We sell bedside and travel goods and want an alarm clock of our own, with hands, for people who keep their phone out of the bedroom. It will stand on a night table and sometimes travel in a suitcase.

1. Show hours, minutes, seconds and the set alarm time on one face at least 70 mm across. We supply the artwork.
2. At most 100 mm wide and high, 50 mm deep over everything, and 150 g ready to run.
3. Keep time within 2 seconds a day, with no tick to be heard in a quiet bedroom.
4. Run for a year on one ordinary household cell. The owner changes it without tools, with no more than 10 N on any catch.
5. Ring at 65 dB or more at 0.3 m. The alarm switch must be found by feel.
6. Tip the face slightly up towards the sleeper, and stay upright on a surface that slopes 10 degrees any way.
7. A thumb pressing the window with 20 N must not touch the hands.
8. Matt grey, with a slim brass-coloured edge round the front and brass-coloured hands. No controls or fasteners on the front, top or sides.
9. Keep room dust off the face. No protection against water is needed.
10. Our repair desk must be able to open a returned clock with a screwdriver, change the works and close it again.
11. 50,000 a year, at a factory cost of no more than €4.50 without the cell.
12. The maker does moulding, light presswork and finishing, with assembly by hand. It cuts no gears and builds no circuits, and its moulds must open in a straight pull, without sliding cores.

## Design

**What the bedside asks for**

The hard requirements pull against each other: a large face in a small case, four hands on one axis in little depth, and a brass look at a low cost and mass. The loads in use are small: 20 N on the window, a fingertip on the controls, and the clamping force of the screws.

**1. Buy the works, and let the cell choose them**

The maker cuts no gears and builds no circuits, so timekeeping, alarm trip and sounder come as one bought quartz movement with a silent sweep. I take the 56 x 56 x 16 mm size with a built-in cell bay. Such movements draw up to 150 µA, so a year needs 0.15 mA x 8,760 h = 1.3 Ah. An AAA cell holds about 1.1 Ah and fails; an AA holds about 2.5 Ah.

**2. Load the works from the front**

The case tapers by 4.5° to the back. Works loaded from the back would have to pass the 78 mm opening there, while the carrier that holds them is 85.4 mm wide. That would cost about 7 mm of face, and the brass edge would still need a fixing of its own. So the shell is an open tube, and a brass-coloured rim, the works and the lens enter from the front.

**3. Four screws clamp everything**

The screws pass through the back cover into posts on the carrier. They pull the carrier back onto a ledge inside the rim, which pulls the rim's band onto the shell's front edge, while the cover bears on a flange in the shell. The cover's wells stop 0.3 mm short of the posts, so the screws clamp the shell before the wells meet the posts. I estimate 15 to 70 N a screw over the scatter of the mouldings, to be tested. Glue would save the screws but defeat the repair desk.

The screws sit above and below the movement. In the corners only 5.8 mm lies between movement and flange, and a well is 7.9 mm across. Above and below there is about 10 mm, which a 90 mm case just provides.

**4. A thin frame round a wide face**

Beside the face lie three nested walls: shell 1.1, rim skirt 0.9 and carrier wall 1.1 mm, with 0.1 mm between them. The dial comes out 81.3 mm across. Behind the skirt the shell thickens to 1.5 mm.

The 150 g limit and the price settle the materials. A zinc shell only 1 mm thick would be 291 x 37.5 x 1 mm = 10.9 cm³, or 72 g, against about 15 g in ABS. In brass, the rim's skirt alone, less the slots for the lens's nubs, would be (286 − 38) x 16 x 0.9 mm = 3.6 cm³, or 30 g. Both are ABS; the rim is plated and lacquered.

**5. Four hands in 11.4 mm**

The hands' faces stand 3.2, 4.8, 6.6 and 9.2 mm above the dial. At 0.3 mm thick, their blades clear each other by 1.3, 1.5 and 2.3 mm. The cap on the axis reaches 10.4 mm, and the lens begins at 11.4.

A plain hole in 0.3 mm sheet won't hold a hand square: 0.02 mm of play lets it lean 0.02/0.3, or 3.8°, which is 1.8 mm at the hour hand's tip and more than the gap. So the holes of the lower three hands seat on the tapered ends of the movement's tubes, and three fingers bent from the same sheet grip each tube. Separate turned bushes would do this too, but add 150,000 parts a year.

The second hand is staked to the cap, whose slit socket springs onto the 1 mm seconds pin.

**6. A window that takes a thumb**

The lens is 2 mm acrylic, resting all round on the carrier's wall. As a disc of 41.6 mm radius on a free edge, it bends about 0.75 mm under 20 N, against 1.0 mm to the cap. At 1.5 mm thick it would bend 1.8 mm and touch. Four nubs snap behind the rim's band, and their sloping faces wedge the lens onto the wall.

**7. Standing on a curved underside**

The sides bulge at 110 mm radius, so the case would rock on its underside. Two moulded feet, 12 mm either side of the middle, carry flat soles at the back; the front edge is the third support. The face tips up by 3.8°.

**8. The back: knobs, switch and cell**

The two setting knobs stand 5 mm proud and the alarm switch 2.7 mm, so they can be told apart by feel. Seven 1.6 mm holes lie over the sounder. The battery door hooks in by two tongues and closes with a sprung latch. A scoop beside the cell lets a fingertip lift it out.

**Making the parts at 50,000 a year**

- Shell, rim, carrier, cover, door, knobs and cap: moulded ABS. All openings lie along the pull. Steel passing through windows in the carrier's floor forms the catches of its hooks, and the dial then covers the windows.
- Lens: moulded acrylic, gated on a nub that the rim hides.
- Dial: 0.5 mm self-adhesive PVC sheet, printed and die-cut.
- Hands: 5052-H32 aluminium, stamped and anodised, which gives the colour without plating.
- Bought: movement, AA cell, four 2.2 x 9.5 mm tapping screws.

**Putting it together**

1. Snap the movement into the carrier, press on the knobs and stick in the dial.
2. Turn a knob until the alarm trips. Press on the alarm and hour hands to match, then the minute hand.
3. Stake the second hand to its cap and press both onto the pin.
4. Put the rim into the shell, then the works into the rim.
5. Lay it face down on a nest that bears on the carrier's wall, and screw on the cover.
6. Fit cell and door, and run the clock for a day.
7. Blow out the dust and snap in the lens.

**Check against the brief**

1. Face: met, 81.3 mm, with four hands.
2. Size: met, 90 mm wide and high, 43.9 mm deep from rim to knobs and about 47.5 mm as it leans. Mass: met by calculation, about 127 g with the cell.
3. Rate and silence: to be tested on the bought movement.
4. Cell life: to be tested; 2.5 Ah at 150 µA gives 1.9 years, less ringing. Latch: to be tested, estimated at 3.6 to 5.4 N. Change without tools: open for thick fingers.
5. Loudness: to be tested through the cover. Switch by feel: met, 2.7 mm proud.
6. Tilt: met, 3.8°. Slope: to be tested. I estimate that it starts to rock sideways at about 11°, a thin margin that comes from the closely set feet. If the test fails, they must stand wider apart.
7. Thumb load: to be tested; 0.25 mm is left by calculation. Suitcase: not shown; pressure on window and knobs, and drops, are still to be tried.
8. Looks: met; all controls and screws are on the back.
9. Dust: to be tested. Lens and dial close the face, without a gasket.
10. Repair: to be tested. Four screws free the works, and easing the rim off a nub frees the lens.
11. Cost: not costed; parts, finishing and handwork must be priced before release. The bought movement, plated ABS, one-piece hands and snap fits serve it.
12. Maker's limits: met. The cap's slit jaws spring off their core.

**Weak spots still open**

- At the hubs, the cap's socket runs only 0.3 mm from the minute hand, and the hour hand's fingers less than 0.4 mm from the alarm hand. Both gaps must be checked against the end play of the movement's shafts.
- The hands rely on a tube taper of 0.08 mm over 0.4 mm. Check it on the supplier's drawing before the punches are cut.
- The scoop suits the flat of a fingertip or a nail, not a thick finger. That owner needs a lifting ribbon under the cell, which isn't in the model yet.

design.py (build123d, millimetres) builds the pieces and their assembly, and ends with product, the parts list, where each made piece names the folder of its shop programs. Its other words: bodies: what moves as one, the first standing still; joins: how the copies of a body hold; joints: a tree, each at 0 in the pose drawn; holds_by: the pair that keeps a setting, or hand, or load; flexible: thin and springy; stops: copies that meet at the end of a range; order: each copy with the way it comes from, and how far; show: about six seconds of the product at work; set: formed after fitting; limbs: a latch, tab or flap that bends as part of its piece; yearly: how many are made in a year; spec: the ratings, loads, sizes and flows of such a product; turn: leaves its place by turning.

FILE: design.py
"""Bedside alarm clock: a tapered rounded-square case round a bought quartz alarm movement.

Pieces are drawn as the clock is read: 12 o'clock along +y, the front toward +z.
Depths are measured back from the shell's front edge.
"""
from math import cos, radians, sin, tan

from build123d import *


DRAFT = 1
RIB_DRAFT = 0.5
SHUT_DRAFT = 3  # where the mould's steel shuts on steel
PLATE = 1.8  # wall of the flat mouldings
PLAY, WIDE_PLAY = 0.15, 0.25  # a side, between mouldings; the second round the back cover
ROOT_R = 0.5  # in the inside corners of mouldings

# Shell
WIDTH = 90
SIDE_R = 110
CORNER_R = 29
DEPTH = 37.5
TAPER = 4.5  # the case narrows to the back, and so leans back on the table
REAR_EDGE_R = 0.8
WALL, LIP = 1.5, 1.1  # its wall, and the same where the rim's skirt lines it
STEP_DEPTH, STEP_L = 17, 3  # from the one to the other
COVER_INSET, FLANGE_INSET, FLANGE_T = 4.6, 6, 1.2  # recess and flange for the back cover
FOOT_X, FOOT_W, FOOT_L = 12, 3, 27  # two low wedges with flat soles keep the curved underside off the table
FOOT_SOLE = 4
LEAN = 3.8  # it stands on these and on its front edge

# Rim: the screws draw the carrier onto its ledge, and so its band onto the shell
RIM_W, RIM_H, RIM_EDGE_R = 1.5, 1.4, 0.4
SKIRT_T, NEST_PLAY = 0.9, 0.1  # its skirt lies between the shell and the carrier's wall
SLOT_W, SLOT_DEEP = 9.5, 3.6  # in the skirt, for the lens's nubs
SEAT_INSET, SEAT_T = 5, 1.2  # the ledge behind the carrier

# Lens
LENS_T, LENS_DEPTH = 2, 1.1  # its back lies on the carrier's wall
NUB_W = 8  # a nub on each side snaps behind the rim's band
NUB_CATCH, NUB_SLOPE, NUB_PRESS = 0.55, 24, 0.1  # its slope reaches so far into the band, and wedges the lens tight
NUB_LEAD = 0.25  # chamfer behind its tip, which finds the rim's mouth

# Dial: flat, with its numerals printed
DIAL_DEPTH = 12.5
DIAL_T = 0.5
DIAL_HOLE = 8.3
DIAL_WALL, DIAL_WALL_DRAFT = 1.1, 4

# Hands: height of the face above the dial, and the angle clockwise from 12
HAND_T = 0.3
BLADE_AT = 16  # where hour and minute hand are widest
BLADE_R = 30
HUB_BLEND = 0.3
ALARM_Z, ALARM_ANGLE, ALARM_L, ALARM_W, ALARM_HUB = 3.2, 0, 21, 1.1, 8.2
HOUR_Z, HOUR_ANGLE, HOUR_L, HOUR_HUB = 4.8, 305, 27.5, 8.2
HOUR_WIDTHS = (2.2, 3.8, 1.3)  # at the axis, the widest place and the tip
MINUTE_Z, MINUTE_ANGLE, MINUTE_L, MINUTE_HUB = 6.6, 63, 36.5, 6.5
MINUTE_WIDTHS = (1.9, 3.2, 1.1)
SECOND_Z, SECOND_ANGLE, SECOND_L, SECOND_TAIL, SECOND_W, SECOND_HUB = 9.2, 215, 37.5, 8, 1, 5.4

# Their slit collars: three springy fingers, bent back from the hole, whose edge seats on the tube's tapered end
# and keeps the hand square
FINGERS, FINGER_W, FINGER_SLIT = 3, 0.9, 0.3
FINGER_FLAT, FINGER_ANGLE, FINGER_L = 0.6, 80, 0.7  # before the bend, the bend, and after it
K_FACTOR = 0.38  # of a bend whose radius is one thickness
GRIP = 0.05  # on the diameter: the fingers' tips are so much under the seat

# Centre cap
CAP_D, CAP_H, CAP_EDGE = 5.8, 1.2, 0.6
NECK_D, NECK_HOLE, STAKE_D, STAKE_H = 3.4, 3.5, 4, 0.2  # heat-staked behind the second hand
SOCKET_D, SOCKET_L, HOLE_PLAY = 2.8, 2.3, 0.04  # the pin slides in, up to its floor
SLIT_W, SLIT_DEEP, JAW_GRIP = 0.7, 1.8, 0.04  # the tips of its two jaws are so much under the pin
LEAD_IN, LEAD_L = 0.08, 0.4  # taper in its mouth, and on the ends of the movement's tubes

# Bought alarm movement, 56 x 56 x 16 with the usual 2.25 and 3.15 hand seats
MOVEMENT_W, MOVEMENT_T, MOVEMENT_R = 56, 16, 4
MOVEMENT_DEPTH = 17.2
BOSS_D, BOSS_H = 8, 5
ALARM_SEAT, HOUR_SEAT, MINUTE_SEAT, PIN_D, PIN_L = 4.2, 3.15, 2.25, 1, 13.9
SHAFT_IN, SHAFT_PLAY = 4, 0.1  # length inside the housing; play on the diameter
LEDGE_AT, LEDGE_W, LEDGE_DEEP = 13, 8, 1.5  # notches in its sides, for the hooks
STEM_X, STEM_Y, STEM_D, STEM_FLAT, STEM_OUT = 16, 6, 3, 0.5, 8
SLIDER_Y, SLIDER_W, SLIDER_H, SLIDER_OUT, SLIDER_TRAVEL = 21, 5, 3.5, 7, 4
SOUNDER_Y, SOUNDER_D = 4, 9
BAY_Y, BAY_L, BAY_W, BAY_FLOOR = -19, 53.4, 14.8, 0.8  # for an IEC LR6 (AA) cell, 14.5 x 50.5 at most
NOTCH_W, NOTCH_DEEP = 17, 11  # lets a finger past the cell's middle
CONTACT_W, CONTACT_T, CONTACT_GAP = 8, 0.3, 48.4  # free gap: 2 to 5 N on cells from 49.2 to 50.5 long
FOLD_AT, FOLD_R, CREST_AT, CONTACT_TAIL = 7.2, 0.45, 1.8, 1.5  # behind and before the cell's axis
TIME_RATIO, ALARM_RATIO = 2 / 3, -4  # turns of a knob for one turn of its hand
CELL_D, CELL_L, CELL_PIP_D, CELL_PIP_H = 14.3, 50.3, 5.1, 1.2

# Carrier
HOOK_Y, HOOK_W, HOOK_T, HOOK_BARB, HOOK_TIP = 7, 6, 1.3, 1.1, 3
CATCH_SLOPE, CATCH_PRESS = 20, 0.15  # the barbs reach so far into the movement's ledges, and wedge it onto the frame
WINDOW_L, WINDOW_W = 3.5, 8.5
FRAME_W, RIB_T = 44, 1.2
GUIDE_L, GUIDE_T, GUIDE_H = 12, 1.4, 7
POST_X, POST_Y, POST_D, POST_H, PILOT_D = 13, 33.3, 5, 7.5, 1.75

# Back cover
WELL_D, WELL_WALL, WELL_FLOOR, SCREW_HOLE = 5, 1.2, 1.4, 2.6
DRAW, SPIGOT_H = 0.3, 1  # the wells stop so far short of the posts until the screws draw them, and fit over their ends
SOUND_HOLE, SOUND_R = 1.6, 3.4
CONTROL_PLAY = 0.7  # round the slider and the knobs
PAD_X, PAD_L, PAD_W, PAD_T = 22, 6, 2.4, 1.2  # the door rests on four pads
SCREW_D, SCREW_L, SCREW_POINT, SCREW_HEAD_D, SCREW_HEAD_H = 2.2, 9.5, 1.8, 4.2, 1.8

# Battery door, from the middle of the cell
DOOR_START, DOOR_END, DOOR_W, DOOR_R = -27.5, 30, 18, 1.5
DOOR_PLAY = 0.2
LOBE_R, LOBE_Y = 8, -11  # a lobe of the door covers the place where a finger lifts the cell out
TONGUE_Y, TONGUE_W, TONGUE_L, TONGUE_T = 4.5, 4, 2.5, 1.2
KEEPER_X, KEEPER_W, KEEPER_PLAY = 12, 9, 0.6  # two ribs keep the cell in its bay
LATCH_W, LATCH_T, LATCH_DEEP, LATCH_SPAN, LATCH_BEND = 11, 1.3, 11, 5.2, 3.8
LATCH_BARB, BARB_W, LATCH_RAMP, LATCH_TAB, LATCH_SLANT = 0.8, 2.5, 4.5, 3, 0.15
PULL_W, PULL_OUT, PULL_T = 5, 1.2, 1.2  # a lip on the tab, between the two barbs, by which the door is lifted
LATCH_GAP, LATCH_SWING = 1.3, 8  # the tab's travel to its stop, in millimetres and in degrees

# Knob
KNOB_D, KNOB_H, KNOB_WALL, KNOB_HUB = 11, 8.9, 1.3, 5.2
KNOB_RIBS, KNOB_RIB_D, KNOB_EDGE_R = 16, 0.9, 0.6
KNOB_FLANGE_D, KNOB_FLANGE_T = 15, 1.2  # lies behind the back cover, so that the knob can't come off
KNOB_GRIP, KNOB_SLIT, KNOB_LEAD = 0.1, 1.1, 0.2  # its slit hub is so much smaller than the stem, and flares at the mouth

# Worked out
SLOPE = tan(radians(TAPER))
SKIRT_INSET = LIP + NEST_PLAY
BORE_INSET = SKIRT_INSET + SKIRT_T
CARRIER_INSET = BORE_INSET + NEST_PLAY + LENS_DEPTH * SLOPE  # at the top of its wall, and of the lens on it
CARRIER_DEPTH = DIAL_DEPTH + DIAL_T
DIAL_WALL_H = CARRIER_DEPTH - LENS_DEPTH
DIAL_INSET = CARRIER_INSET + DIAL_WALL + DIAL_WALL_H * tan(radians(DIAL_WALL_DRAFT)) + PLAY
SEAT_DEPTH = CARRIER_DEPTH + PLATE
RIM_DEPTH = SEAT_DEPTH + SEAT_T
SOLE_Y = DEPTH * tan(radians(LEAN)) - WIDTH / 2
WELL_H = DEPTH - SEAT_DEPTH - POST_H - DRAW
MOVEMENT_BACK = MOVEMENT_DEPTH + MOVEMENT_T
CATCH_H = MOVEMENT_DEPTH + LEDGE_AT - CATCH_PRESS - CARRIER_DEPTH
KNOB_DEPTH = MOVEMENT_BACK + STEM_OUT + KNOB_WALL - KNOB_H
CELL_DEPTH = MOVEMENT_DEPTH + BAY_FLOOR + CELL_D / 2
LATCH_START = DOOR_END - LATCH_T
LATCH_END = LATCH_START + LATCH_SPAN
TAB_X = DOOR_END + LATCH_GAP
BARB_X = LATCH_END + DOOR_PLAY + LATCH_BARB
BEND_X, BEND_Z = LATCH_START + LATCH_SLANT + LATCH_BEND / 2, LATCH_DEEP - LATCH_BEND / 2
FINGER_ARC = radians(FINGER_ANGLE) * (1 + K_FACTOR) * HAND_T
HOLE_UNDER = 2 * LEAD_IN * (1 - HAND_T / LEAD_L)  # a hand's hole is so much under the seat, as the taper is at its back
NECK_L = (HAND_T * (NECK_HOLE**2 - SOCKET_D**2) + STAKE_H * (STAKE_D**2 - SOCKET_D**2)) / (NECK_D**2 - SOCKET_D**2)  # before staking
SOCKET_DEEP = PIN_L + SOCKET_L - (MOVEMENT_DEPTH - DIAL_DEPTH + SECOND_Z)
POSTS = [(x, y) for y in (POST_Y, -POST_Y) for x in (-POST_X, POST_X)]
STEMS = [(-STEM_X, STEM_Y), (STEM_X, STEM_Y)]  # time, alarm
HOOKS = [Rot(0, 0, turn) * Pos(MOVEMENT_W / 2, y) for turn in (0, 180) for y in (-HOOK_Y, HOOK_Y)]
ABOVE = (Align.CENTER, Align.CENTER, Align.MIN)
BELOW = (Align.CENTER, Align.CENTER, Align.MAX)


def outline(inset=0):
    """The case's rounded square, so far inside the front edge."""
    with BuildSketch() as square:
        Rectangle(2 * WIDTH, 2 * WIDTH)
        for centre in PolarLocations(SIDE_R - WIDTH / 2, 4).locations:
            with Locations(centre):
                Circle(SIDE_R - inset, mode=Mode.INTERSECT)
        fillet(square.vertices(), CORNER_R - inset)
    return square.sketch


def mirrored(side):
    """The corners of a symmetric polygon, from those of its right side."""
    return side + [(-x, y) for x, y in reversed(side)]


def at_level(builder, z):
    """The edges that the last feature left where it meets the plane at z."""
    return builder.edges(Select.LAST).filter_by(Plane.XY).filter_by_position(Axis.Z, z - 0.01, z + 0.01)


def slab(inset, start, end, taper=DRAFT):
    """The rounded square from z = start to z = end, narrowing on the way."""
    with BuildPart() as body:
        for z in (start, end):
            with BuildSketch(Plane.XY.offset(z)):
                add(outline(inset + abs(z - start) * tan(radians(taper))))
        loft(ruled=True)
    return body.part


def make_shell():
    flange = PLATE + FLANGE_T - DEPTH
    with BuildPart() as shell:
        add(slab(0, 0, -DEPTH, TAPER))
        fillet(faces().sort_by(Axis.Z)[0].edges(), REAR_EDGE_R)
        with BuildSketch(Plane.XY.offset(-DEPTH)):  # feet
            with GridLocations(2 * FOOT_X, 0, 2, 1), Locations((0, SOLE_Y - FOOT_SOLE * tan(radians(LEAN - DRAFT)))):
                Rectangle(FOOT_W, FOOT_W, align=(Align.CENTER, Align.MIN))
        extrude(amount=FOOT_L, taper=-DRAFT)
        with Locations(Pos(0, SOLE_Y, -DEPTH) * Rot(90 + LEAN, 0, 0)):  # their soles
            Box(WIDTH, DEPTH, FOOT_W, align=ABOVE, mode=Mode.SUBTRACT)
        for depth, wall in ((0, LIP), (STEP_DEPTH, LIP), (STEP_DEPTH + STEP_L, WALL), (-flange, WALL)):
            with BuildSketch(Plane.XY.offset(-depth)):
                add(outline(wall + depth * SLOPE))
        loft(ruled=True, mode=Mode.SUBTRACT)
        fillet(at_level(shell, flange), ROOT_R)
        add(slab(FLANGE_INSET, flange, flange - FLANGE_T), mode=Mode.SUBTRACT)
        add(slab(COVER_INSET, -DEPTH, PLATE - DEPTH), mode=Mode.SUBTRACT)  # recess for the back cover
    return shell.part


def make_rim():
    with BuildPart() as rim:
        add(slab(SKIRT_INSET, 0, -RIM_DEPTH, TAPER))
        with BuildSketch(Plane.XY.offset(-RIM_DEPTH)):  # slots for the lens's nubs
            with PolarLocations(WIDTH / 2, 4):
                Rectangle(2 * SLOT_DEEP, SLOT_W)
        extrude(amount=RIM_DEPTH, taper=RIB_DRAFT, mode=Mode.SUBTRACT)
        add(slab(0, 0, RIM_H))  # band
        fillet(faces().sort_by(Axis.Z)[-1].edges(), RIM_EDGE_R)
        for z, inset in ((RIM_H, RIM_W), (0, BORE_INSET), (-SEAT_DEPTH, BORE_INSET + SEAT_DEPTH * SLOPE)):  # its mouth leads the nubs in
            with BuildSketch(Plane.XY.offset(z)):
                add(outline(inset))
        loft(ruled=True, mode=Mode.SUBTRACT)
        add(slab(SEAT_INSET, -SEAT_DEPTH, -RIM_DEPTH), mode=Mode.SUBTRACT)
    return rim.part


def make_lens():
    bore, catch = WIDTH / 2 - BORE_INSET, LENS_DEPTH + NUB_PRESS
    rise = NUB_CATCH * tan(radians(NUB_SLOPE))
    tip = bore + NUB_CATCH
    with BuildPart() as lens:
        for face in (0, LENS_T):  # drafted both ways from the parting
            add(slab(CARRIER_INSET, NUB_LEAD, face))
        for turn in (0, 90):  # nubs
            with BuildSketch(Plane.XZ.rotated((0, 0, turn))):
                Polygon(*mirrored([(tip - NUB_LEAD, 0), (tip, NUB_LEAD), (tip, catch - rise), (bore - NUB_CATCH, catch + rise)]), align=None)
            extrude(amount=NUB_W / 2, both=True)
    return lens.part


def make_dial():
    with BuildPart() as dial:
        with BuildSketch():
            add(outline(DIAL_INSET))
            Circle(DIAL_HOLE / 2, mode=Mode.SUBTRACT)
        extrude(amount=DIAL_T)
    return dial.part


def hook_windows():
    """The openings through the carrier, up to the sloping catches of its hooks."""
    shut = CATCH_H * tan(radians(SHUT_DRAFT))
    with BuildPart() as windows:
        for hook in HOOKS:
            with BuildSketch(Plane(hook)), Locations((PLAY + CATCH_H * tan(radians(RIB_DRAFT)), 0)):
                Rectangle(WINDOW_L, WINDOW_W, align=(Align.MAX, Align.CENTER))
            with BuildSketch(Plane(hook * Pos(0, 0, CATCH_H) * Rot(0, CATCH_SLOPE, 0))), Locations((PLAY, 0)):
                Rectangle(WINDOW_L - shut, WINDOW_W - 2 * shut, align=(Align.MAX, Align.CENTER))
            loft()
    return windows.part


def make_carrier():
    """A shallow cup round the dial, drawn with the front of its floor on z = 0 and its back upward."""
    back = Plane.XY.offset(PLATE)
    with BuildPart() as carrier:
        add(slab(CARRIER_INSET, -DIAL_WALL_H, PLATE, TAPER))
        add(slab(CARRIER_INSET + DIAL_WALL, -DIAL_WALL_H, 0, DIAL_WALL_DRAFT), mode=Mode.SUBTRACT)
        with BuildSketch(back):  # hooks
            with Locations(*HOOKS), Locations((-HOOK_BARB - PLAY, 0)):
                Rectangle(HOOK_BARB + 3 * PLAY + HOOK_T, HOOK_W, align=(Align.MIN, Align.CENTER))
        extrude(amount=CATCH_H + HOOK_TIP - PLATE, taper=RIB_DRAFT)
        fillet(at_level(carrier, PLATE), ROOT_R)
        add(hook_windows(), mode=Mode.SUBTRACT)
        with BuildSketch(Plane.XZ):  # their lead-in
            ramp = [(MOVEMENT_W / 2 - HOOK_BARB - PLAY, CATCH_H + ROOT_R), (MOVEMENT_W / 2 + 2 * PLAY, CATCH_H + HOOK_TIP)]
            Polygon(*mirrored(ramp), align=None)
        extrude(amount=MOVEMENT_W / 2, both=True, mode=Mode.SUBTRACT)
        with BuildSketch(back):  # frame on which the movement sits
            RectangleRounded(FRAME_W, FRAME_W, MOVEMENT_R)
            RectangleRounded(FRAME_W - 2 * RIB_T, FRAME_W - 2 * RIB_T, MOVEMENT_R - RIB_T, mode=Mode.SUBTRACT)
        extrude(amount=MOVEMENT_DEPTH - SEAT_DEPTH, taper=RIB_DRAFT)
        fillet(at_level(carrier, PLATE), ROOT_R)
        with BuildSketch(back):  # guides above and below the movement
            with GridLocations(0, MOVEMENT_W + 2 * PLAY + GUIDE_T, 1, 2):
                Rectangle(GUIDE_L, GUIDE_T)
        extrude(amount=GUIDE_H, taper=RIB_DRAFT)
        fillet(at_level(carrier, PLATE), ROOT_R)
        with BuildSketch(back):  # screw posts
            with Locations(*POSTS):
                Circle(POST_D / 2)
        extrude(amount=POST_H, taper=DRAFT)
        fillet(at_level(carrier, PLATE), ROOT_R)
        with BuildSketch(back.offset(POST_H)):  # pilot holes for ST2.2 screws
            with Locations(*POSTS):
                Circle(PILOT_D / 2)
        extrude(amount=-POST_H - PLATE, taper=RIB_DRAFT, mode=Mode.SUBTRACT)
        Hole(DIAL_HOLE / 2)
    return carrier.part


def door_opening():
    """The cut-out in the back cover: the door's plate, latch and lobe, with play."""
    with BuildSketch() as opening:
        with Locations((DOOR_START - DOOR_PLAY, BAY_Y)):
            left = (Align.MIN, Align.CENTER)
            RectangleRounded(DOOR_END - DOOR_START + 2 * DOOR_PLAY, DOOR_W + 2 * DOOR_PLAY, DOOR_R + DOOR_PLAY, align=left)
            Rectangle(LATCH_END - DOOR_START + 2 * DOOR_PLAY, LATCH_W + 4 * DOOR_PLAY, align=left)
        with Locations((0, BAY_Y)):
            SlotCenterPoint((0, LOBE_Y / 2), (0, LOBE_Y), 2 * (LOBE_R + DOOR_PLAY))
    return opening.sketch


def make_back_cover():
    """Drawn lying on its outer face."""
    root = 2 * WELL_H * tan(radians(DRAFT))
    with BuildPart() as cover:
        add(slab(COVER_INSET + WIDE_PLAY, PLATE, 0))
        with BuildSketch():  # screw wells
            with Locations(*POSTS):
                Circle((WELL_D + root) / 2 + WELL_WALL)
        extrude(amount=WELL_H + DRAW + SPIGOT_H, taper=DRAFT)
        fillet(at_level(cover, PLATE).filter_by(lambda edge: edge.is_closed), ROOT_R)
        with BuildSketch():
            with Locations(*POSTS):
                Circle((WELL_D + root) / 2)
        extrude(amount=WELL_H - WELL_FLOOR, taper=DRAFT, mode=Mode.SUBTRACT)
        with BuildSketch(Plane.XY.offset(WELL_H)):  # sockets for the carrier's posts
            with Locations(*POSTS):
                Circle(POST_D / 2)
        extrude(amount=DRAW + SPIGOT_H, taper=-DRAFT, mode=Mode.SUBTRACT)
        with Locations(*POSTS):
            Hole(SCREW_HOLE / 2)
        with BuildSketch():  # openings for door, knobs, slider and sound
            add(door_opening())
            with Locations(*STEMS):
                Circle((KNOB_D + KNOB_RIB_D) / 2 + CONTROL_PLAY)
            with Locations((0, SLIDER_Y)):
                RectangleRounded(SLIDER_W + SLIDER_TRAVEL + 2 * CONTROL_PLAY, SLIDER_H + 2 * CONTROL_PLAY, CONTROL_PLAY)
            with Locations((0, SOUNDER_Y)):
                Circle(SOUND_HOLE / 2)
                with PolarLocations(SOUND_R, 6):
                    Circle(SOUND_HOLE / 2)
        extrude(amount=PLATE, mode=Mode.SUBTRACT)
        with BuildSketch(Plane.XY.offset(PLATE)):  # pads under the door
            with Locations((0, BAY_Y)), GridLocations(2 * PAD_X, DOOR_W + 2 * DOOR_PLAY, 2, 2):
                Rectangle(PAD_L, PAD_W)
        extrude(amount=PAD_T, taper=DRAFT)
    return cover.part


def latch_section():
    """The door's U-shaped spring, with its finger tab. Pressed home, the tab stops on the door's end."""
    outer, inner = LATCH_BEND / 2, LATCH_BEND / 2 - LATCH_T
    lean = (PLATE + LATCH_TAB) * tan(radians(DRAFT))
    with BuildSketch() as section:
        with BuildLine():
            Polyline((BEND_X - outer, BEND_Z), (LATCH_START, PLATE), (DOOR_END, PLATE), (BEND_X - inner, BEND_Z))
            CenterArc((BEND_X, BEND_Z), inner, 0, 180)
            Polyline((BEND_X + inner, BEND_Z), (TAB_X, PLATE), (TAB_X + lean, -LATCH_TAB), (LATCH_END - lean, -LATCH_TAB),
                     (LATCH_END, PLATE), (TAB_X + LATCH_T, PLATE + LATCH_RAMP), (BEND_X + outer, BEND_Z))
            CenterArc((BEND_X, BEND_Z), outer, 0, 180)
        make_face()
    return section.sketch


def latch_width():
    """The room between the latch's drafted sides."""
    side = [(LATCH_W / 2 - abs(z - PLATE) * tan(radians(DRAFT)), z) for z in (-LATCH_DEEP, PLATE, 2 * LATCH_DEEP)]
    with BuildPart() as room:
        with BuildSketch(Plane.YZ):
            Polygon(*mirrored(side), align=None)
        extrude(amount=WIDTH)
    return room.part

def make_battery_door():
    """Drawn lying on its outer face. It hooks under the cover by its tongues and swings shut."""
    inside = Plane.XY.offset(PLATE)
    with BuildPart() as door:
        with BuildSketch(Plane.XZ):
            add(latch_section())
        extrude(amount=LATCH_W, both=True)
        with BuildSketch(Plane.XZ.offset(LATCH_W / 2 - BARB_W), Plane.XZ.offset(-LATCH_W / 2)):  # barbs
            Polygon((LATCH_END, PLATE), (BARB_X, PLATE + DOOR_PLAY), (BARB_X, PLATE + 3 * DOOR_PLAY),
                    (TAB_X + LATCH_T, PLATE + LATCH_RAMP), align=None)
        extrude(amount=BARB_W)
        add(latch_width(), mode=Mode.INTERSECT)
        with Locations((LATCH_END, 0, -LATCH_TAB)):  # lip
            Box(2 * PULL_OUT, PULL_W, PULL_T, align=ABOVE)
        with BuildSketch(inside):
            with Locations((DOOR_START, 0)):
                RectangleRounded(DOOR_END - DOOR_START, DOOR_W, DOOR_R, align=(Align.MIN, Align.CENTER))
            SlotCenterPoint((0, LOBE_Y / 2), (0, LOBE_Y), 2 * LOBE_R)
        extrude(amount=-PLATE, taper=DRAFT)
        fillet(edges().filter_by(Axis.Y).sort_by_distance((LATCH_START, 0, PLATE))[0], ROOT_R)
        with BuildSketch(inside):  # tongues
            with Locations((DOOR_START, -TONGUE_Y), (DOOR_START, TONGUE_Y)):
                Rectangle(2 * TONGUE_L, TONGUE_W)
        extrude(amount=TONGUE_T, taper=DRAFT)
        with BuildSketch(inside):  # keepers
            with GridLocations(2 * KEEPER_X, 0, 2, 1):
                Rectangle(RIB_T, KEEPER_W)
        extrude(amount=DEPTH - PLATE - CELL_DEPTH - CELL_D / 2 - KEEPER_PLAY, taper=RIB_DRAFT)
        fillet(at_level(door, PLATE), ROOT_R)
    return door.part


def stem_section(less=0):
    """A setting stem with its flat."""
    with BuildSketch() as section:
        Circle((STEM_D - less) / 2)
        with Locations((0, (STEM_D - less) / 2 - STEM_FLAT)):
            Rectangle(STEM_D, STEM_D, align=(Align.CENTER, Align.MIN), mode=Mode.SUBTRACT)
    return section.sketch


def make_knob():
    """Drawn standing on its open end."""
    hollow = KNOB_H - KNOB_WALL
    with BuildPart() as knob:
        with BuildSketch():
            Circle(KNOB_D / 2)
        extrude(amount=KNOB_H, taper=DRAFT)
        fillet(edges().sort_by(Axis.Z)[-1], KNOB_EDGE_R)
        with BuildSketch():  # grip
            with PolarLocations(KNOB_D / 2 - KNOB_RIB_D / 8, KNOB_RIBS):
                Circle(KNOB_RIB_D / 2)
        extrude(amount=hollow, taper=DRAFT)
        Cylinder(KNOB_FLANGE_D / 2, KNOB_FLANGE_T, align=ABOVE)
        with BuildSketch():
            Circle(KNOB_D / 2 - KNOB_WALL)
        extrude(amount=hollow, taper=DRAFT, mode=Mode.SUBTRACT)
        Cone(KNOB_HUB / 2, KNOB_HUB / 2 + hollow * tan(radians(DRAFT)), hollow, align=ABOVE)
        fillet(edges().filter_by_position(Axis.Z, hollow - 0.01, hollow + 0.01).filter_by(lambda edge: edge.is_closed), ROOT_R)
        extrude(stem_section(less=KNOB_GRIP), amount=hollow, mode=Mode.SUBTRACT)
        Cone(STEM_D / 2 + KNOB_LEAD, 0, KNOB_HUB, align=ABOVE, mode=Mode.SUBTRACT)
        with BuildSketch():
            Rectangle(KNOB_HUB + 3 * ROOT_R, KNOB_SLIT)
        extrude(amount=hollow, taper=RIB_DRAFT, mode=Mode.SUBTRACT)
    return knob.part


def finger_bend(seat):
    """How far from the axis a collar's fingers begin to bend."""
    return (seat - GRIP) / 2 + 2 * HAND_T * sin(radians(FINGER_ANGLE)) + FINGER_L * cos(radians(FINGER_ANGLE))


def collar_hole(seat):
    """A hand's hole and slits, with the fingers still flat."""
    root = finger_bend(seat) + FINGER_FLAT
    with BuildSketch() as hole:
        Circle((seat - HOLE_UNDER) / 2)
        with PolarLocations(root, FINGERS, 90):
            Rectangle(root, FINGER_W + 2 * FINGER_SLIT, align=(Align.MAX, Align.CENTER))
            Rectangle(FINGER_FLAT + FINGER_ARC + FINGER_L, FINGER_W, align=(Align.MAX, Align.CENTER), mode=Mode.SUBTRACT)
        fillet(hole.vertices(), 0.45 * FINGER_SLIT)
    return hole.sketch


def hand(length, widths, hub, seat):
    """A flat hand that points to 12, with its face on z = 0 and a slit collar behind its hole."""
    root, widest, tip = widths
    side = [(root / 2, 0), (widest / 2, BLADE_AT), (tip / 2, length)]
    with BuildPart() as finger:  # from where it begins to bend, toward -x
        with BuildSketch(Plane.YZ):
            Rectangle(FINGER_W, HAND_T, align=(Align.CENTER, Align.MAX))
        revolve(axis=Axis((0, 0, -2 * HAND_T), (0, -1, 0)), revolution_arc=FINGER_ANGLE)
        extrude(faces().filter_by(GeomType.PLANE).sort_by(Axis.Z)[0], amount=FINGER_L)
    with BuildPart() as part:
        with BuildSketch() as blank:
            Polygon(*mirrored(side), align=None)
            if widest > root:
                fillet(blank.vertices().group_by(Axis.Y)[1], BLADE_R)
            fillet(blank.vertices().group_by(Axis.Y)[-1], 0.45 * tip)
            Circle(hub / 2)
            fillet(blank.vertices().filter_by_position(Axis.Y, 1, hub / 2), HUB_BLEND)
            add(collar_hole(seat), mode=Mode.SUBTRACT)
            with PolarLocations(finger_bend(seat), FINGERS, 90):
                Rectangle(finger_bend(seat), FINGER_W, align=(Align.MAX, Align.CENTER), mode=Mode.SUBTRACT)
        extrude(amount=-HAND_T)
        with PolarLocations(finger_bend(seat), FINGERS, 90):
            add(finger.part)
    return part.part


def make_alarm_hand():
    return hand(ALARM_L, (ALARM_W, ALARM_W, ALARM_W), ALARM_HUB, ALARM_SEAT)


def make_hour_hand():
    return hand(HOUR_L, HOUR_WIDTHS, HOUR_HUB, HOUR_SEAT)


def make_minute_hand():
    return hand(MINUTE_L, MINUTE_WIDTHS, MINUTE_HUB, MINUTE_SEAT)


def make_second_hand():
    with BuildPart() as part:
        with BuildSketch() as blank:
            with Locations((0, (SECOND_L - SECOND_TAIL) / 2)):
                SlotOverall(SECOND_L + SECOND_TAIL, SECOND_W, rotation=90)
            Circle(SECOND_HUB / 2)
            fillet(blank.vertices().filter_by(lambda v: 1 < abs(v.Y) < SECOND_HUB / 2), HUB_BLEND)
        extrude(amount=-HAND_T)
        Hole(NECK_HOLE / 2)
    return part.part


def make_centre_cap(staked=True):
    """A dome on a slit socket. Staking spreads its neck behind the second hand."""
    bore, jaws, outside = (PIN_D + HOLE_PLAY) / 2, (PIN_D - JAW_GRIP) / 2, SOCKET_D / 2
    floor, root, mouth = SOCKET_DEEP - SOCKET_L, SLIT_DEEP - SOCKET_L, -SOCKET_L
    socket = [(0, floor), (bore, floor), (bore, root), (jaws, mouth + LEAD_L), (jaws + LEAD_IN, mouth), (outside, mouth)]
    if staked:
        head = -HAND_T - STAKE_H
        neck = [(outside, head), (STAKE_D / 2, head), (STAKE_D / 2, -HAND_T), (NECK_HOLE / 2, -HAND_T), (NECK_HOLE / 2, 0)]
    else:
        neck = [(outside, -NECK_L), (NECK_D / 2, -NECK_L), (NECK_D / 2, 0)]
    with BuildPart() as cap:
        with BuildSketch(Plane.XZ):
            with BuildLine():
                Polyline((0, CAP_H), *socket, *neck, (CAP_D / 2, 0), (CAP_D / 2, CAP_EDGE))
                TangentArc((0, CAP_H), (CAP_D / 2, CAP_EDGE), tangent=(1, 0))
            make_face()
        revolve(axis=Axis.Z)
        with Locations((0, 0, mouth)):
            Box(SOCKET_D, SLIT_W, SLIT_DEEP, align=ABOVE, mode=Mode.SUBTRACT)
    return cap.part


def make_movement():
    """The housing, front on z = 0. Board, crystal, motor, train, alarm trip and sounder are inside."""
    with BuildPart() as movement:
        Box(MOVEMENT_W, MOVEMENT_W, MOVEMENT_T, align=BELOW)
        fillet(edges().filter_by(Axis.Z), MOVEMENT_R)
        Cylinder(BOSS_D / 2, BOSS_H, align=ABOVE)
        with Locations((0, 0, -SHAFT_IN)):
            Cylinder((ALARM_SEAT + SHAFT_PLAY) / 2, SHAFT_IN + BOSS_H, align=ABOVE, mode=Mode.SUBTRACT)
        with Locations((0, BAY_Y, -BAY_FLOOR)):
            Box(BAY_L, BAY_W, MOVEMENT_T, align=BELOW, mode=Mode.SUBTRACT)
        with Locations((0, -MOVEMENT_W / 2, NOTCH_DEEP - MOVEMENT_T)):  # finger notch
            Box(NOTCH_W, BAY_W, NOTCH_DEEP, align=BELOW, mode=Mode.SUBTRACT)
        with Locations(*HOOKS), Locations((0, 0, -LEDGE_AT)):
            Box(2 * LEDGE_DEEP, LEDGE_W, MOVEMENT_T, align=BELOW, mode=Mode.SUBTRACT)
        with BuildSketch(Plane.XY.offset(-MOVEMENT_T)):
            with Locations(*STEMS):
                Circle((STEM_D + SHAFT_PLAY) / 2)
            with Locations((0, SLIDER_Y)):
                Rectangle(SLIDER_W + SLIDER_TRAVEL, SLIDER_H + 2 * SHAFT_PLAY)
            with Locations((0, SOUNDER_Y)):
                Circle(SOUNDER_D / 2)
        extrude(amount=SHAFT_IN, mode=Mode.SUBTRACT)
    return movement.part


def tube(outer, inner, above_dial):
    """One of the movement's nested shafts, which ends level with its hand."""
    with BuildPart() as shaft:
        with BuildSketch(Plane.XY.offset(-SHAFT_IN)):
            Circle(outer / 2)
            Circle((inner + SHAFT_PLAY) / 2, mode=Mode.SUBTRACT)
        extrude(amount=SHAFT_IN + MOVEMENT_DEPTH - DIAL_DEPTH + above_dial)
        chamfer(faces().sort_by(Axis.Z)[-1].outer_wire().edges(), LEAD_IN, LEAD_L, reference=faces().sort_by(Axis.Z)[-1])
    return shaft.part


def make_alarm_tube():
    return tube(ALARM_SEAT, HOUR_SEAT, ALARM_Z)


def make_hour_tube():
    return tube(HOUR_SEAT, MINUTE_SEAT, HOUR_Z)


def make_minute_tube():
    return tube(MINUTE_SEAT, PIN_D, MINUTE_Z)


def make_seconds_pin():
    with BuildPart() as pin:
        with Locations((0, 0, -SHAFT_IN)):
            Cylinder(PIN_D / 2, SHAFT_IN + PIN_L, align=ABOVE)
        fillet(faces().sort_by(Axis.Z)[-1].edges(), PIN_D / 4)
    return pin.part


def make_setting_stem():
    with BuildPart() as stem:
        Cylinder(STEM_D / 2, SHAFT_IN, align=ABOVE)
        extrude(stem_section(), amount=-STEM_OUT)
    return stem.part


def make_alarm_slider():
    with BuildPart() as slider:
        with Locations((0, 0, SHAFT_IN)):
            Box(SLIDER_W, SLIDER_H, SHAFT_IN + SLIDER_OUT, align=BELOW)
        fillet(edges().group_by(Axis.Z)[0], 0.6)
    return slider.part


def make_cell_contact():
    """A hairpin leaf on the bay's end wall (x = 0), folded at the bay's mouth. Drawn free: the cell presses it back."""
    crest = (CONTACT_GAP - BAY_L + CONTACT_T) / 2
    with BuildPart() as contact:
        with BuildSketch(Plane.XZ):
            with BuildLine():
                back = Line((-CONTACT_T / 2, (CELL_D - CONTACT_T) / 2), (-CONTACT_T / 2, -FOLD_AT))
                fold = JernArc(back @ 1, back % 1, FOLD_R, -170)
                Polyline(fold @ 1, (crest, CREST_AT), (crest + CONTACT_T, CREST_AT + CONTACT_TAIL))
                offset(amount=CONTACT_T / 2)
            make_face()
        extrude(amount=CONTACT_W / 2, both=True)
    return contact.part


def make_cell():
    with BuildPart() as cell:
        Cylinder(CELL_D / 2, CELL_L - CELL_PIP_H, align=ABOVE)
        chamfer(edges().filter_by(GeomType.CIRCLE), 0.4)
        Cylinder(CELL_PIP_D / 2, CELL_L, align=ABOVE)
    return cell.part


def make_screw():
    with BuildPart() as screw:
        Cylinder(SCREW_HEAD_D / 2, SCREW_HEAD_H, align=ABOVE)
        fillet(edges().sort_by(Axis.Z)[-1], 0.8)
        Cylinder(SCREW_D / 2, SCREW_L - SCREW_POINT, align=BELOW)
        with Locations((0, 0, -SCREW_L)):
            Cone(SCREW_D / 10, SCREW_D / 2, SCREW_POINT, align=ABOVE)
        with BuildSketch(Plane.XY.offset(SCREW_HEAD_H)):  # cross recess
            for turn in (0, 90):
                Rectangle(SCREW_D, 0.5, rotation=turn)
        extrude(amount=-1, mode=Mode.SUBTRACT)
    return screw.part


CLOCK = Pos(0, 0, WIDTH / 2 * cos(radians(LEAN))) * Rot(90 - LEAN, 0, 0)
BACKWARD = Rot(0, 180, 0)


def place(depth, x=0, y=0, clockwise=0):
    return CLOCK * Pos(x, y, -depth) * Rot(0, 0, -clockwise)


def spot(depth, x=0, y=0):
    return list(place(depth, x, y).position)


def way(x, y, z):
    return list(place(-z, x, y).position - CLOCK.position)


def turned(minutes):
    """The joints that the movement's train turns together, so many minutes on."""
    return {"minute hand": 6 * minutes, "hour hand": minutes / 2, "set time": 6 * minutes * TIME_RATIO}


if __name__ == "__main__":
    screw, knob, stem, contact = make_screw(), make_knob(), make_setting_stem(), make_cell_contact()
    assembly = Compound(children=[
        place(0) * make_shell(),  # Shell-1
        place(0) * make_rim(),  # Rim-1
        place(LENS_DEPTH) * make_lens(),  # Lens-1
        place(CARRIER_DEPTH) * make_dial(),  # Dial-1
        place(CARRIER_DEPTH) * BACKWARD * make_carrier(),  # Carrier-1
        place(DIAL_DEPTH - ALARM_Z, clockwise=ALARM_ANGLE) * make_alarm_hand(),  # Alarm hand-1
        place(DIAL_DEPTH - HOUR_Z, clockwise=HOUR_ANGLE) * make_hour_hand(),  # Hour hand-1
        place(DIAL_DEPTH - MINUTE_Z, clockwise=MINUTE_ANGLE) * make_minute_hand(),  # Minute hand-1
        place(DIAL_DEPTH - SECOND_Z, clockwise=SECOND_ANGLE) * make_second_hand(),  # Second hand-1
        place(DIAL_DEPTH - SECOND_Z) * make_centre_cap(),  # Centre cap-1
        place(MOVEMENT_DEPTH) * make_movement(),  # Movement-1
        place(MOVEMENT_DEPTH) * make_alarm_tube(),  # Alarm tube-1
        place(MOVEMENT_DEPTH) * make_hour_tube(),  # Hour tube-1
        place(MOVEMENT_DEPTH) * make_minute_tube(),  # Minute tube-1
        place(MOVEMENT_DEPTH) * make_seconds_pin(),  # Seconds pin-1
        *[place(MOVEMENT_BACK, x, y) * stem for x, y in STEMS],  # Setting stem
        place(MOVEMENT_BACK, -SLIDER_TRAVEL / 2, SLIDER_Y) * make_alarm_slider(),  # Alarm slider-1
        *[place(CELL_DEPTH, side * BAY_L / 2, BAY_Y, 90 - side * 90) * contact for side in (1, -1)],  # Cell contact
        place(CELL_DEPTH, -CELL_L / 2, BAY_Y) * Rot(0, 90, 0) * make_cell(),  # Cell-1
        place(DEPTH) * make_back_cover(),  # Back cover-1
        *[place(DEPTH - WELL_H + WELL_FLOOR, x, y) * BACKWARD * screw for x, y in POSTS],  # Screw
        *[place(KNOB_DEPTH, x, y) * BACKWARD * knob for x, y in STEMS],  # Knob
        place(DEPTH, 0, BAY_Y) * make_battery_door(),  # Battery door-1
    ])

FRONT, REAR = way(0, 0, 1), way(0, 0, -1)
GREY, DIAL_GREY = "#c2c3c1 plastic", "#b8b8b6 plastic"
BRASS, GILT = "#e9c592 brass", "#e9c592 anodised aluminium"
UNIT = "quartz alarm clock movement 56 x 56 x 16, 1.5 V, silent sweep, with sounder, alarm switch and AA bay"
UNIT_COPIES = ["Movement-1", "Alarm tube-1", "Hour tube-1", "Minute tube-1", "Seconds pin-1", "Setting stem-1",
               "Setting stem-2", "Alarm slider-1", "Cell contact-1", "Cell contact-2"]

product = {
    "name": "Alarm clock",
    "yearly": 50000,
    "pieces": {
        "Shell": {"folder": "shell", "material": "ABS", "finish": GREY},
        "Rim": {"folder": "rim", "material": "ABS", "finish": BRASS},
        "Lens": {"folder": "lens", "material": "acrylic", "finish": "clear"},
        "Dial": {"folder": "dial", "material": "PVC", "finish": DIAL_GREY},
        "Carrier": {"folder": "carrier", "material": "ABS", "finish": DIAL_GREY},
        "Alarm hand": {"folder": "alarm_hand", "material": "aluminium 5052-H32", "finish": GILT},
        "Hour hand": {"folder": "hour_hand", "material": "aluminium 5052-H32", "finish": GILT},
        "Minute hand": {"folder": "minute_hand", "material": "aluminium 5052-H32", "finish": GILT},
        "Second hand": {"folder": "second_hand", "material": "aluminium 5052-H32", "finish": GILT},
        "Centre cap": {"folder": "centre_cap", "material": "ABS", "finish": "brass", "set": True},
        "Back cover": {"folder": "back_cover", "material": "ABS", "finish": GREY},
        "Battery door": {"folder": "battery_door", "material": "ABS", "finish": GREY},
        "Knob": {"folder": "knob", "material": "ABS", "finish": GREY},
        "Movement": {"bought": UNIT, "material": "ABS", "finish": "black plastic", "grams": 30},
        "Alarm tube": {"bought": UNIT, "material": "acetal (POM)", "finish": "black plastic", "grams": 0.3},
        "Hour tube": {"bought": UNIT, "material": "acetal (POM)", "finish": "white plastic", "grams": 0.3},
        "Minute tube": {"bought": UNIT, "material": "acetal (POM)", "finish": "white plastic", "grams": 0.3},
        "Seconds pin": {"bought": UNIT, "material": "stainless steel 304", "finish": "stainless steel", "grams": 0.1},
        "Setting stem": {"bought": UNIT, "material": "acetal (POM)", "finish": "white plastic", "grams": 0.2},
        "Alarm slider": {"bought": UNIT, "material": "ABS", "finish": "black plastic", "grams": 0.3},
        "Cell contact": {"bought": UNIT, "material": "phosphor bronze", "finish": "nickel", "grams": 0.2, "flexible": True},
        "Cell": {"bought": "CELL AA", "grams": 23},
        "Screw": {"bought": "TAPPING 2.2x9.5"},
    },
    "bodies": {
        "case": ["Shell-1"],
        "seconds": ["Seconds pin-1", "Centre cap-1", "Second hand-1"],
        "minutes": ["Minute tube-1", "Minute hand-1"],
        "hours": ["Hour tube-1", "Hour hand-1"],
        "alarm": ["Alarm tube-1", "Alarm hand-1"],
        "time knob": ["Setting stem-1", "Knob-1"],
        "alarm knob": ["Setting stem-2", "Knob-2"],
        "slider": ["Alarm slider-1"],
    },
    "joins": [
        ["Lens-1", "Rim-1", "snap"],
        ["Dial-1", "Carrier-1", "glue"],  # self-adhesive
        ["Movement-1", "Carrier-1", "snap"],
        ["Battery door-1", "Back cover-1", "snap"],  # unlatched, it swings on its tongues and lifts off
        ["Alarm hand-1", "Alarm tube-1", "press"],  # each hand by its three fingers
        ["Hour hand-1", "Hour tube-1", "press"],
        ["Minute hand-1", "Minute tube-1", "press"],
        ["Centre cap-1", "Second hand-1", "stake"],
        ["Centre cap-1", "Seconds pin-1", "press"],  # by the socket's two jaws
        ["Knob-1", "Setting stem-1", "press"],
        ["Knob-2", "Setting stem-2", "press"],
    ],
    "joints": [
        {"name": "second hand", "type": "hinge", "on": "case", "moves": "seconds", "at": spot(MOVEMENT_DEPTH), "axis": REAR},
        {"name": "minute hand", "type": "hinge", "on": "case", "moves": "minutes", "at": spot(MOVEMENT_DEPTH), "axis": REAR},
        {"name": "hour hand", "type": "hinge", "on": "case", "moves": "hours", "at": spot(MOVEMENT_DEPTH), "axis": REAR},
        {"name": "alarm hand", "type": "hinge", "on": "case", "moves": "alarm", "at": spot(MOVEMENT_DEPTH), "axis": REAR,
         "holds_by": ["Alarm tube-1", "Movement-1"]},
        {"name": "set time", "type": "hinge", "on": "case", "moves": "time knob", "at": spot(MOVEMENT_BACK, *STEMS[0]), "axis": REAR},
        {"name": "set alarm", "type": "hinge", "on": "case", "moves": "alarm knob", "at": spot(MOVEMENT_BACK, *STEMS[1]), "axis": REAR},
        {"name": "alarm on", "type": "slide", "on": "case", "moves": "slider", "at": spot(MOVEMENT_BACK, 0, SLIDER_Y),
         "axis": way(1, 0, 0), "range": [0, SLIDER_TRAVEL], "holds_by": ["Alarm slider-1", "Movement-1"]},
    ],
    "stops": [{"joint": "alarm on", "at": end, "between": ["Alarm slider-1", "Movement-1"]} for end in (0, SLIDER_TRAVEL)],
    "limbs": [
        {"name": "latch", "of": "Battery door-1", "box": [[BEND_X, -LATCH_W, -2 * LATCH_TAB], [LATCH_END + 2, LATCH_W, BEND_Z]],
         "at": spot(DEPTH - BEND_Z, BEND_X + (LATCH_BEND - LATCH_T) / 2, BAY_Y), "axis": way(0, 1, 0), "range": [0, LATCH_SWING]},
    ],

    "order": [
        {"put": ["Shell-1"]},
        {"put": ["Rim-1"], "from": FRONT, "travel": 25},
        {"group": "works", "steps": [
            {"put": ["Carrier-1"]},
            {"put": UNIT_COPIES, "from": REAR, "travel": 30},
            {"put": ["Knob-1", "Knob-2"], "from": REAR, "travel": 15},  # while the bare carrier lies on a nest
            {"put": ["Dial-1"], "from": FRONT, "travel": 20},
            {"put": ["Alarm hand-1"], "from": FRONT, "travel": 15},
            {"put": ["Hour hand-1"], "from": FRONT, "travel": 15},
            {"put": ["Minute hand-1"], "from": FRONT, "travel": 15},
            {"group": "second hand", "steps": [{"put": ["Second hand-1"]}, {"put": ["Centre cap-1"], "from": FRONT, "travel": 10}]},
            {"put": ["@second hand"], "from": FRONT, "travel": 15},
        ]},
        {"put": ["@works"], "from": FRONT, "travel": 50},
        {"put": ["Back cover-1"], "from": REAR, "travel": 30},
        {"put": ["Screw-1", "Screw-2", "Screw-3", "Screw-4"], "from": REAR, "travel": 35},  # a nest bears on the carrier's wall
        {"put": ["Cell-1"], "from": REAR, "travel": 30},
        {"put": ["Battery door-1"], "turn": {"at": spot(DEPTH, DOOR_START, BAY_Y), "axis": way(0, 1, 0), "angle": 20},
         "path": [way(5, 0, -2), way(0, 0, -20)]},
        {"put": ["Lens-1"], "from": FRONT, "travel": 15},  # last, once the clock has run
    ],
    "show": [
        {"move": {"second hand": 360, **turned(1)}, "seconds": 2.5, "steady": True},
        {"move": {"alarm hand": -30, "set alarm": -30 * ALARM_RATIO}, "seconds": 1},
        {"move": {"alarm on": SLIDER_TRAVEL}, "seconds": 0.5},
        {"move": {"second hand": 720, **turned(50)}, "seconds": 2, "steady": True},
    ],
    "spec": {"size": [WIDTH, None, WIDTH], "volts": 1.5, "run_hours": 8760},
}
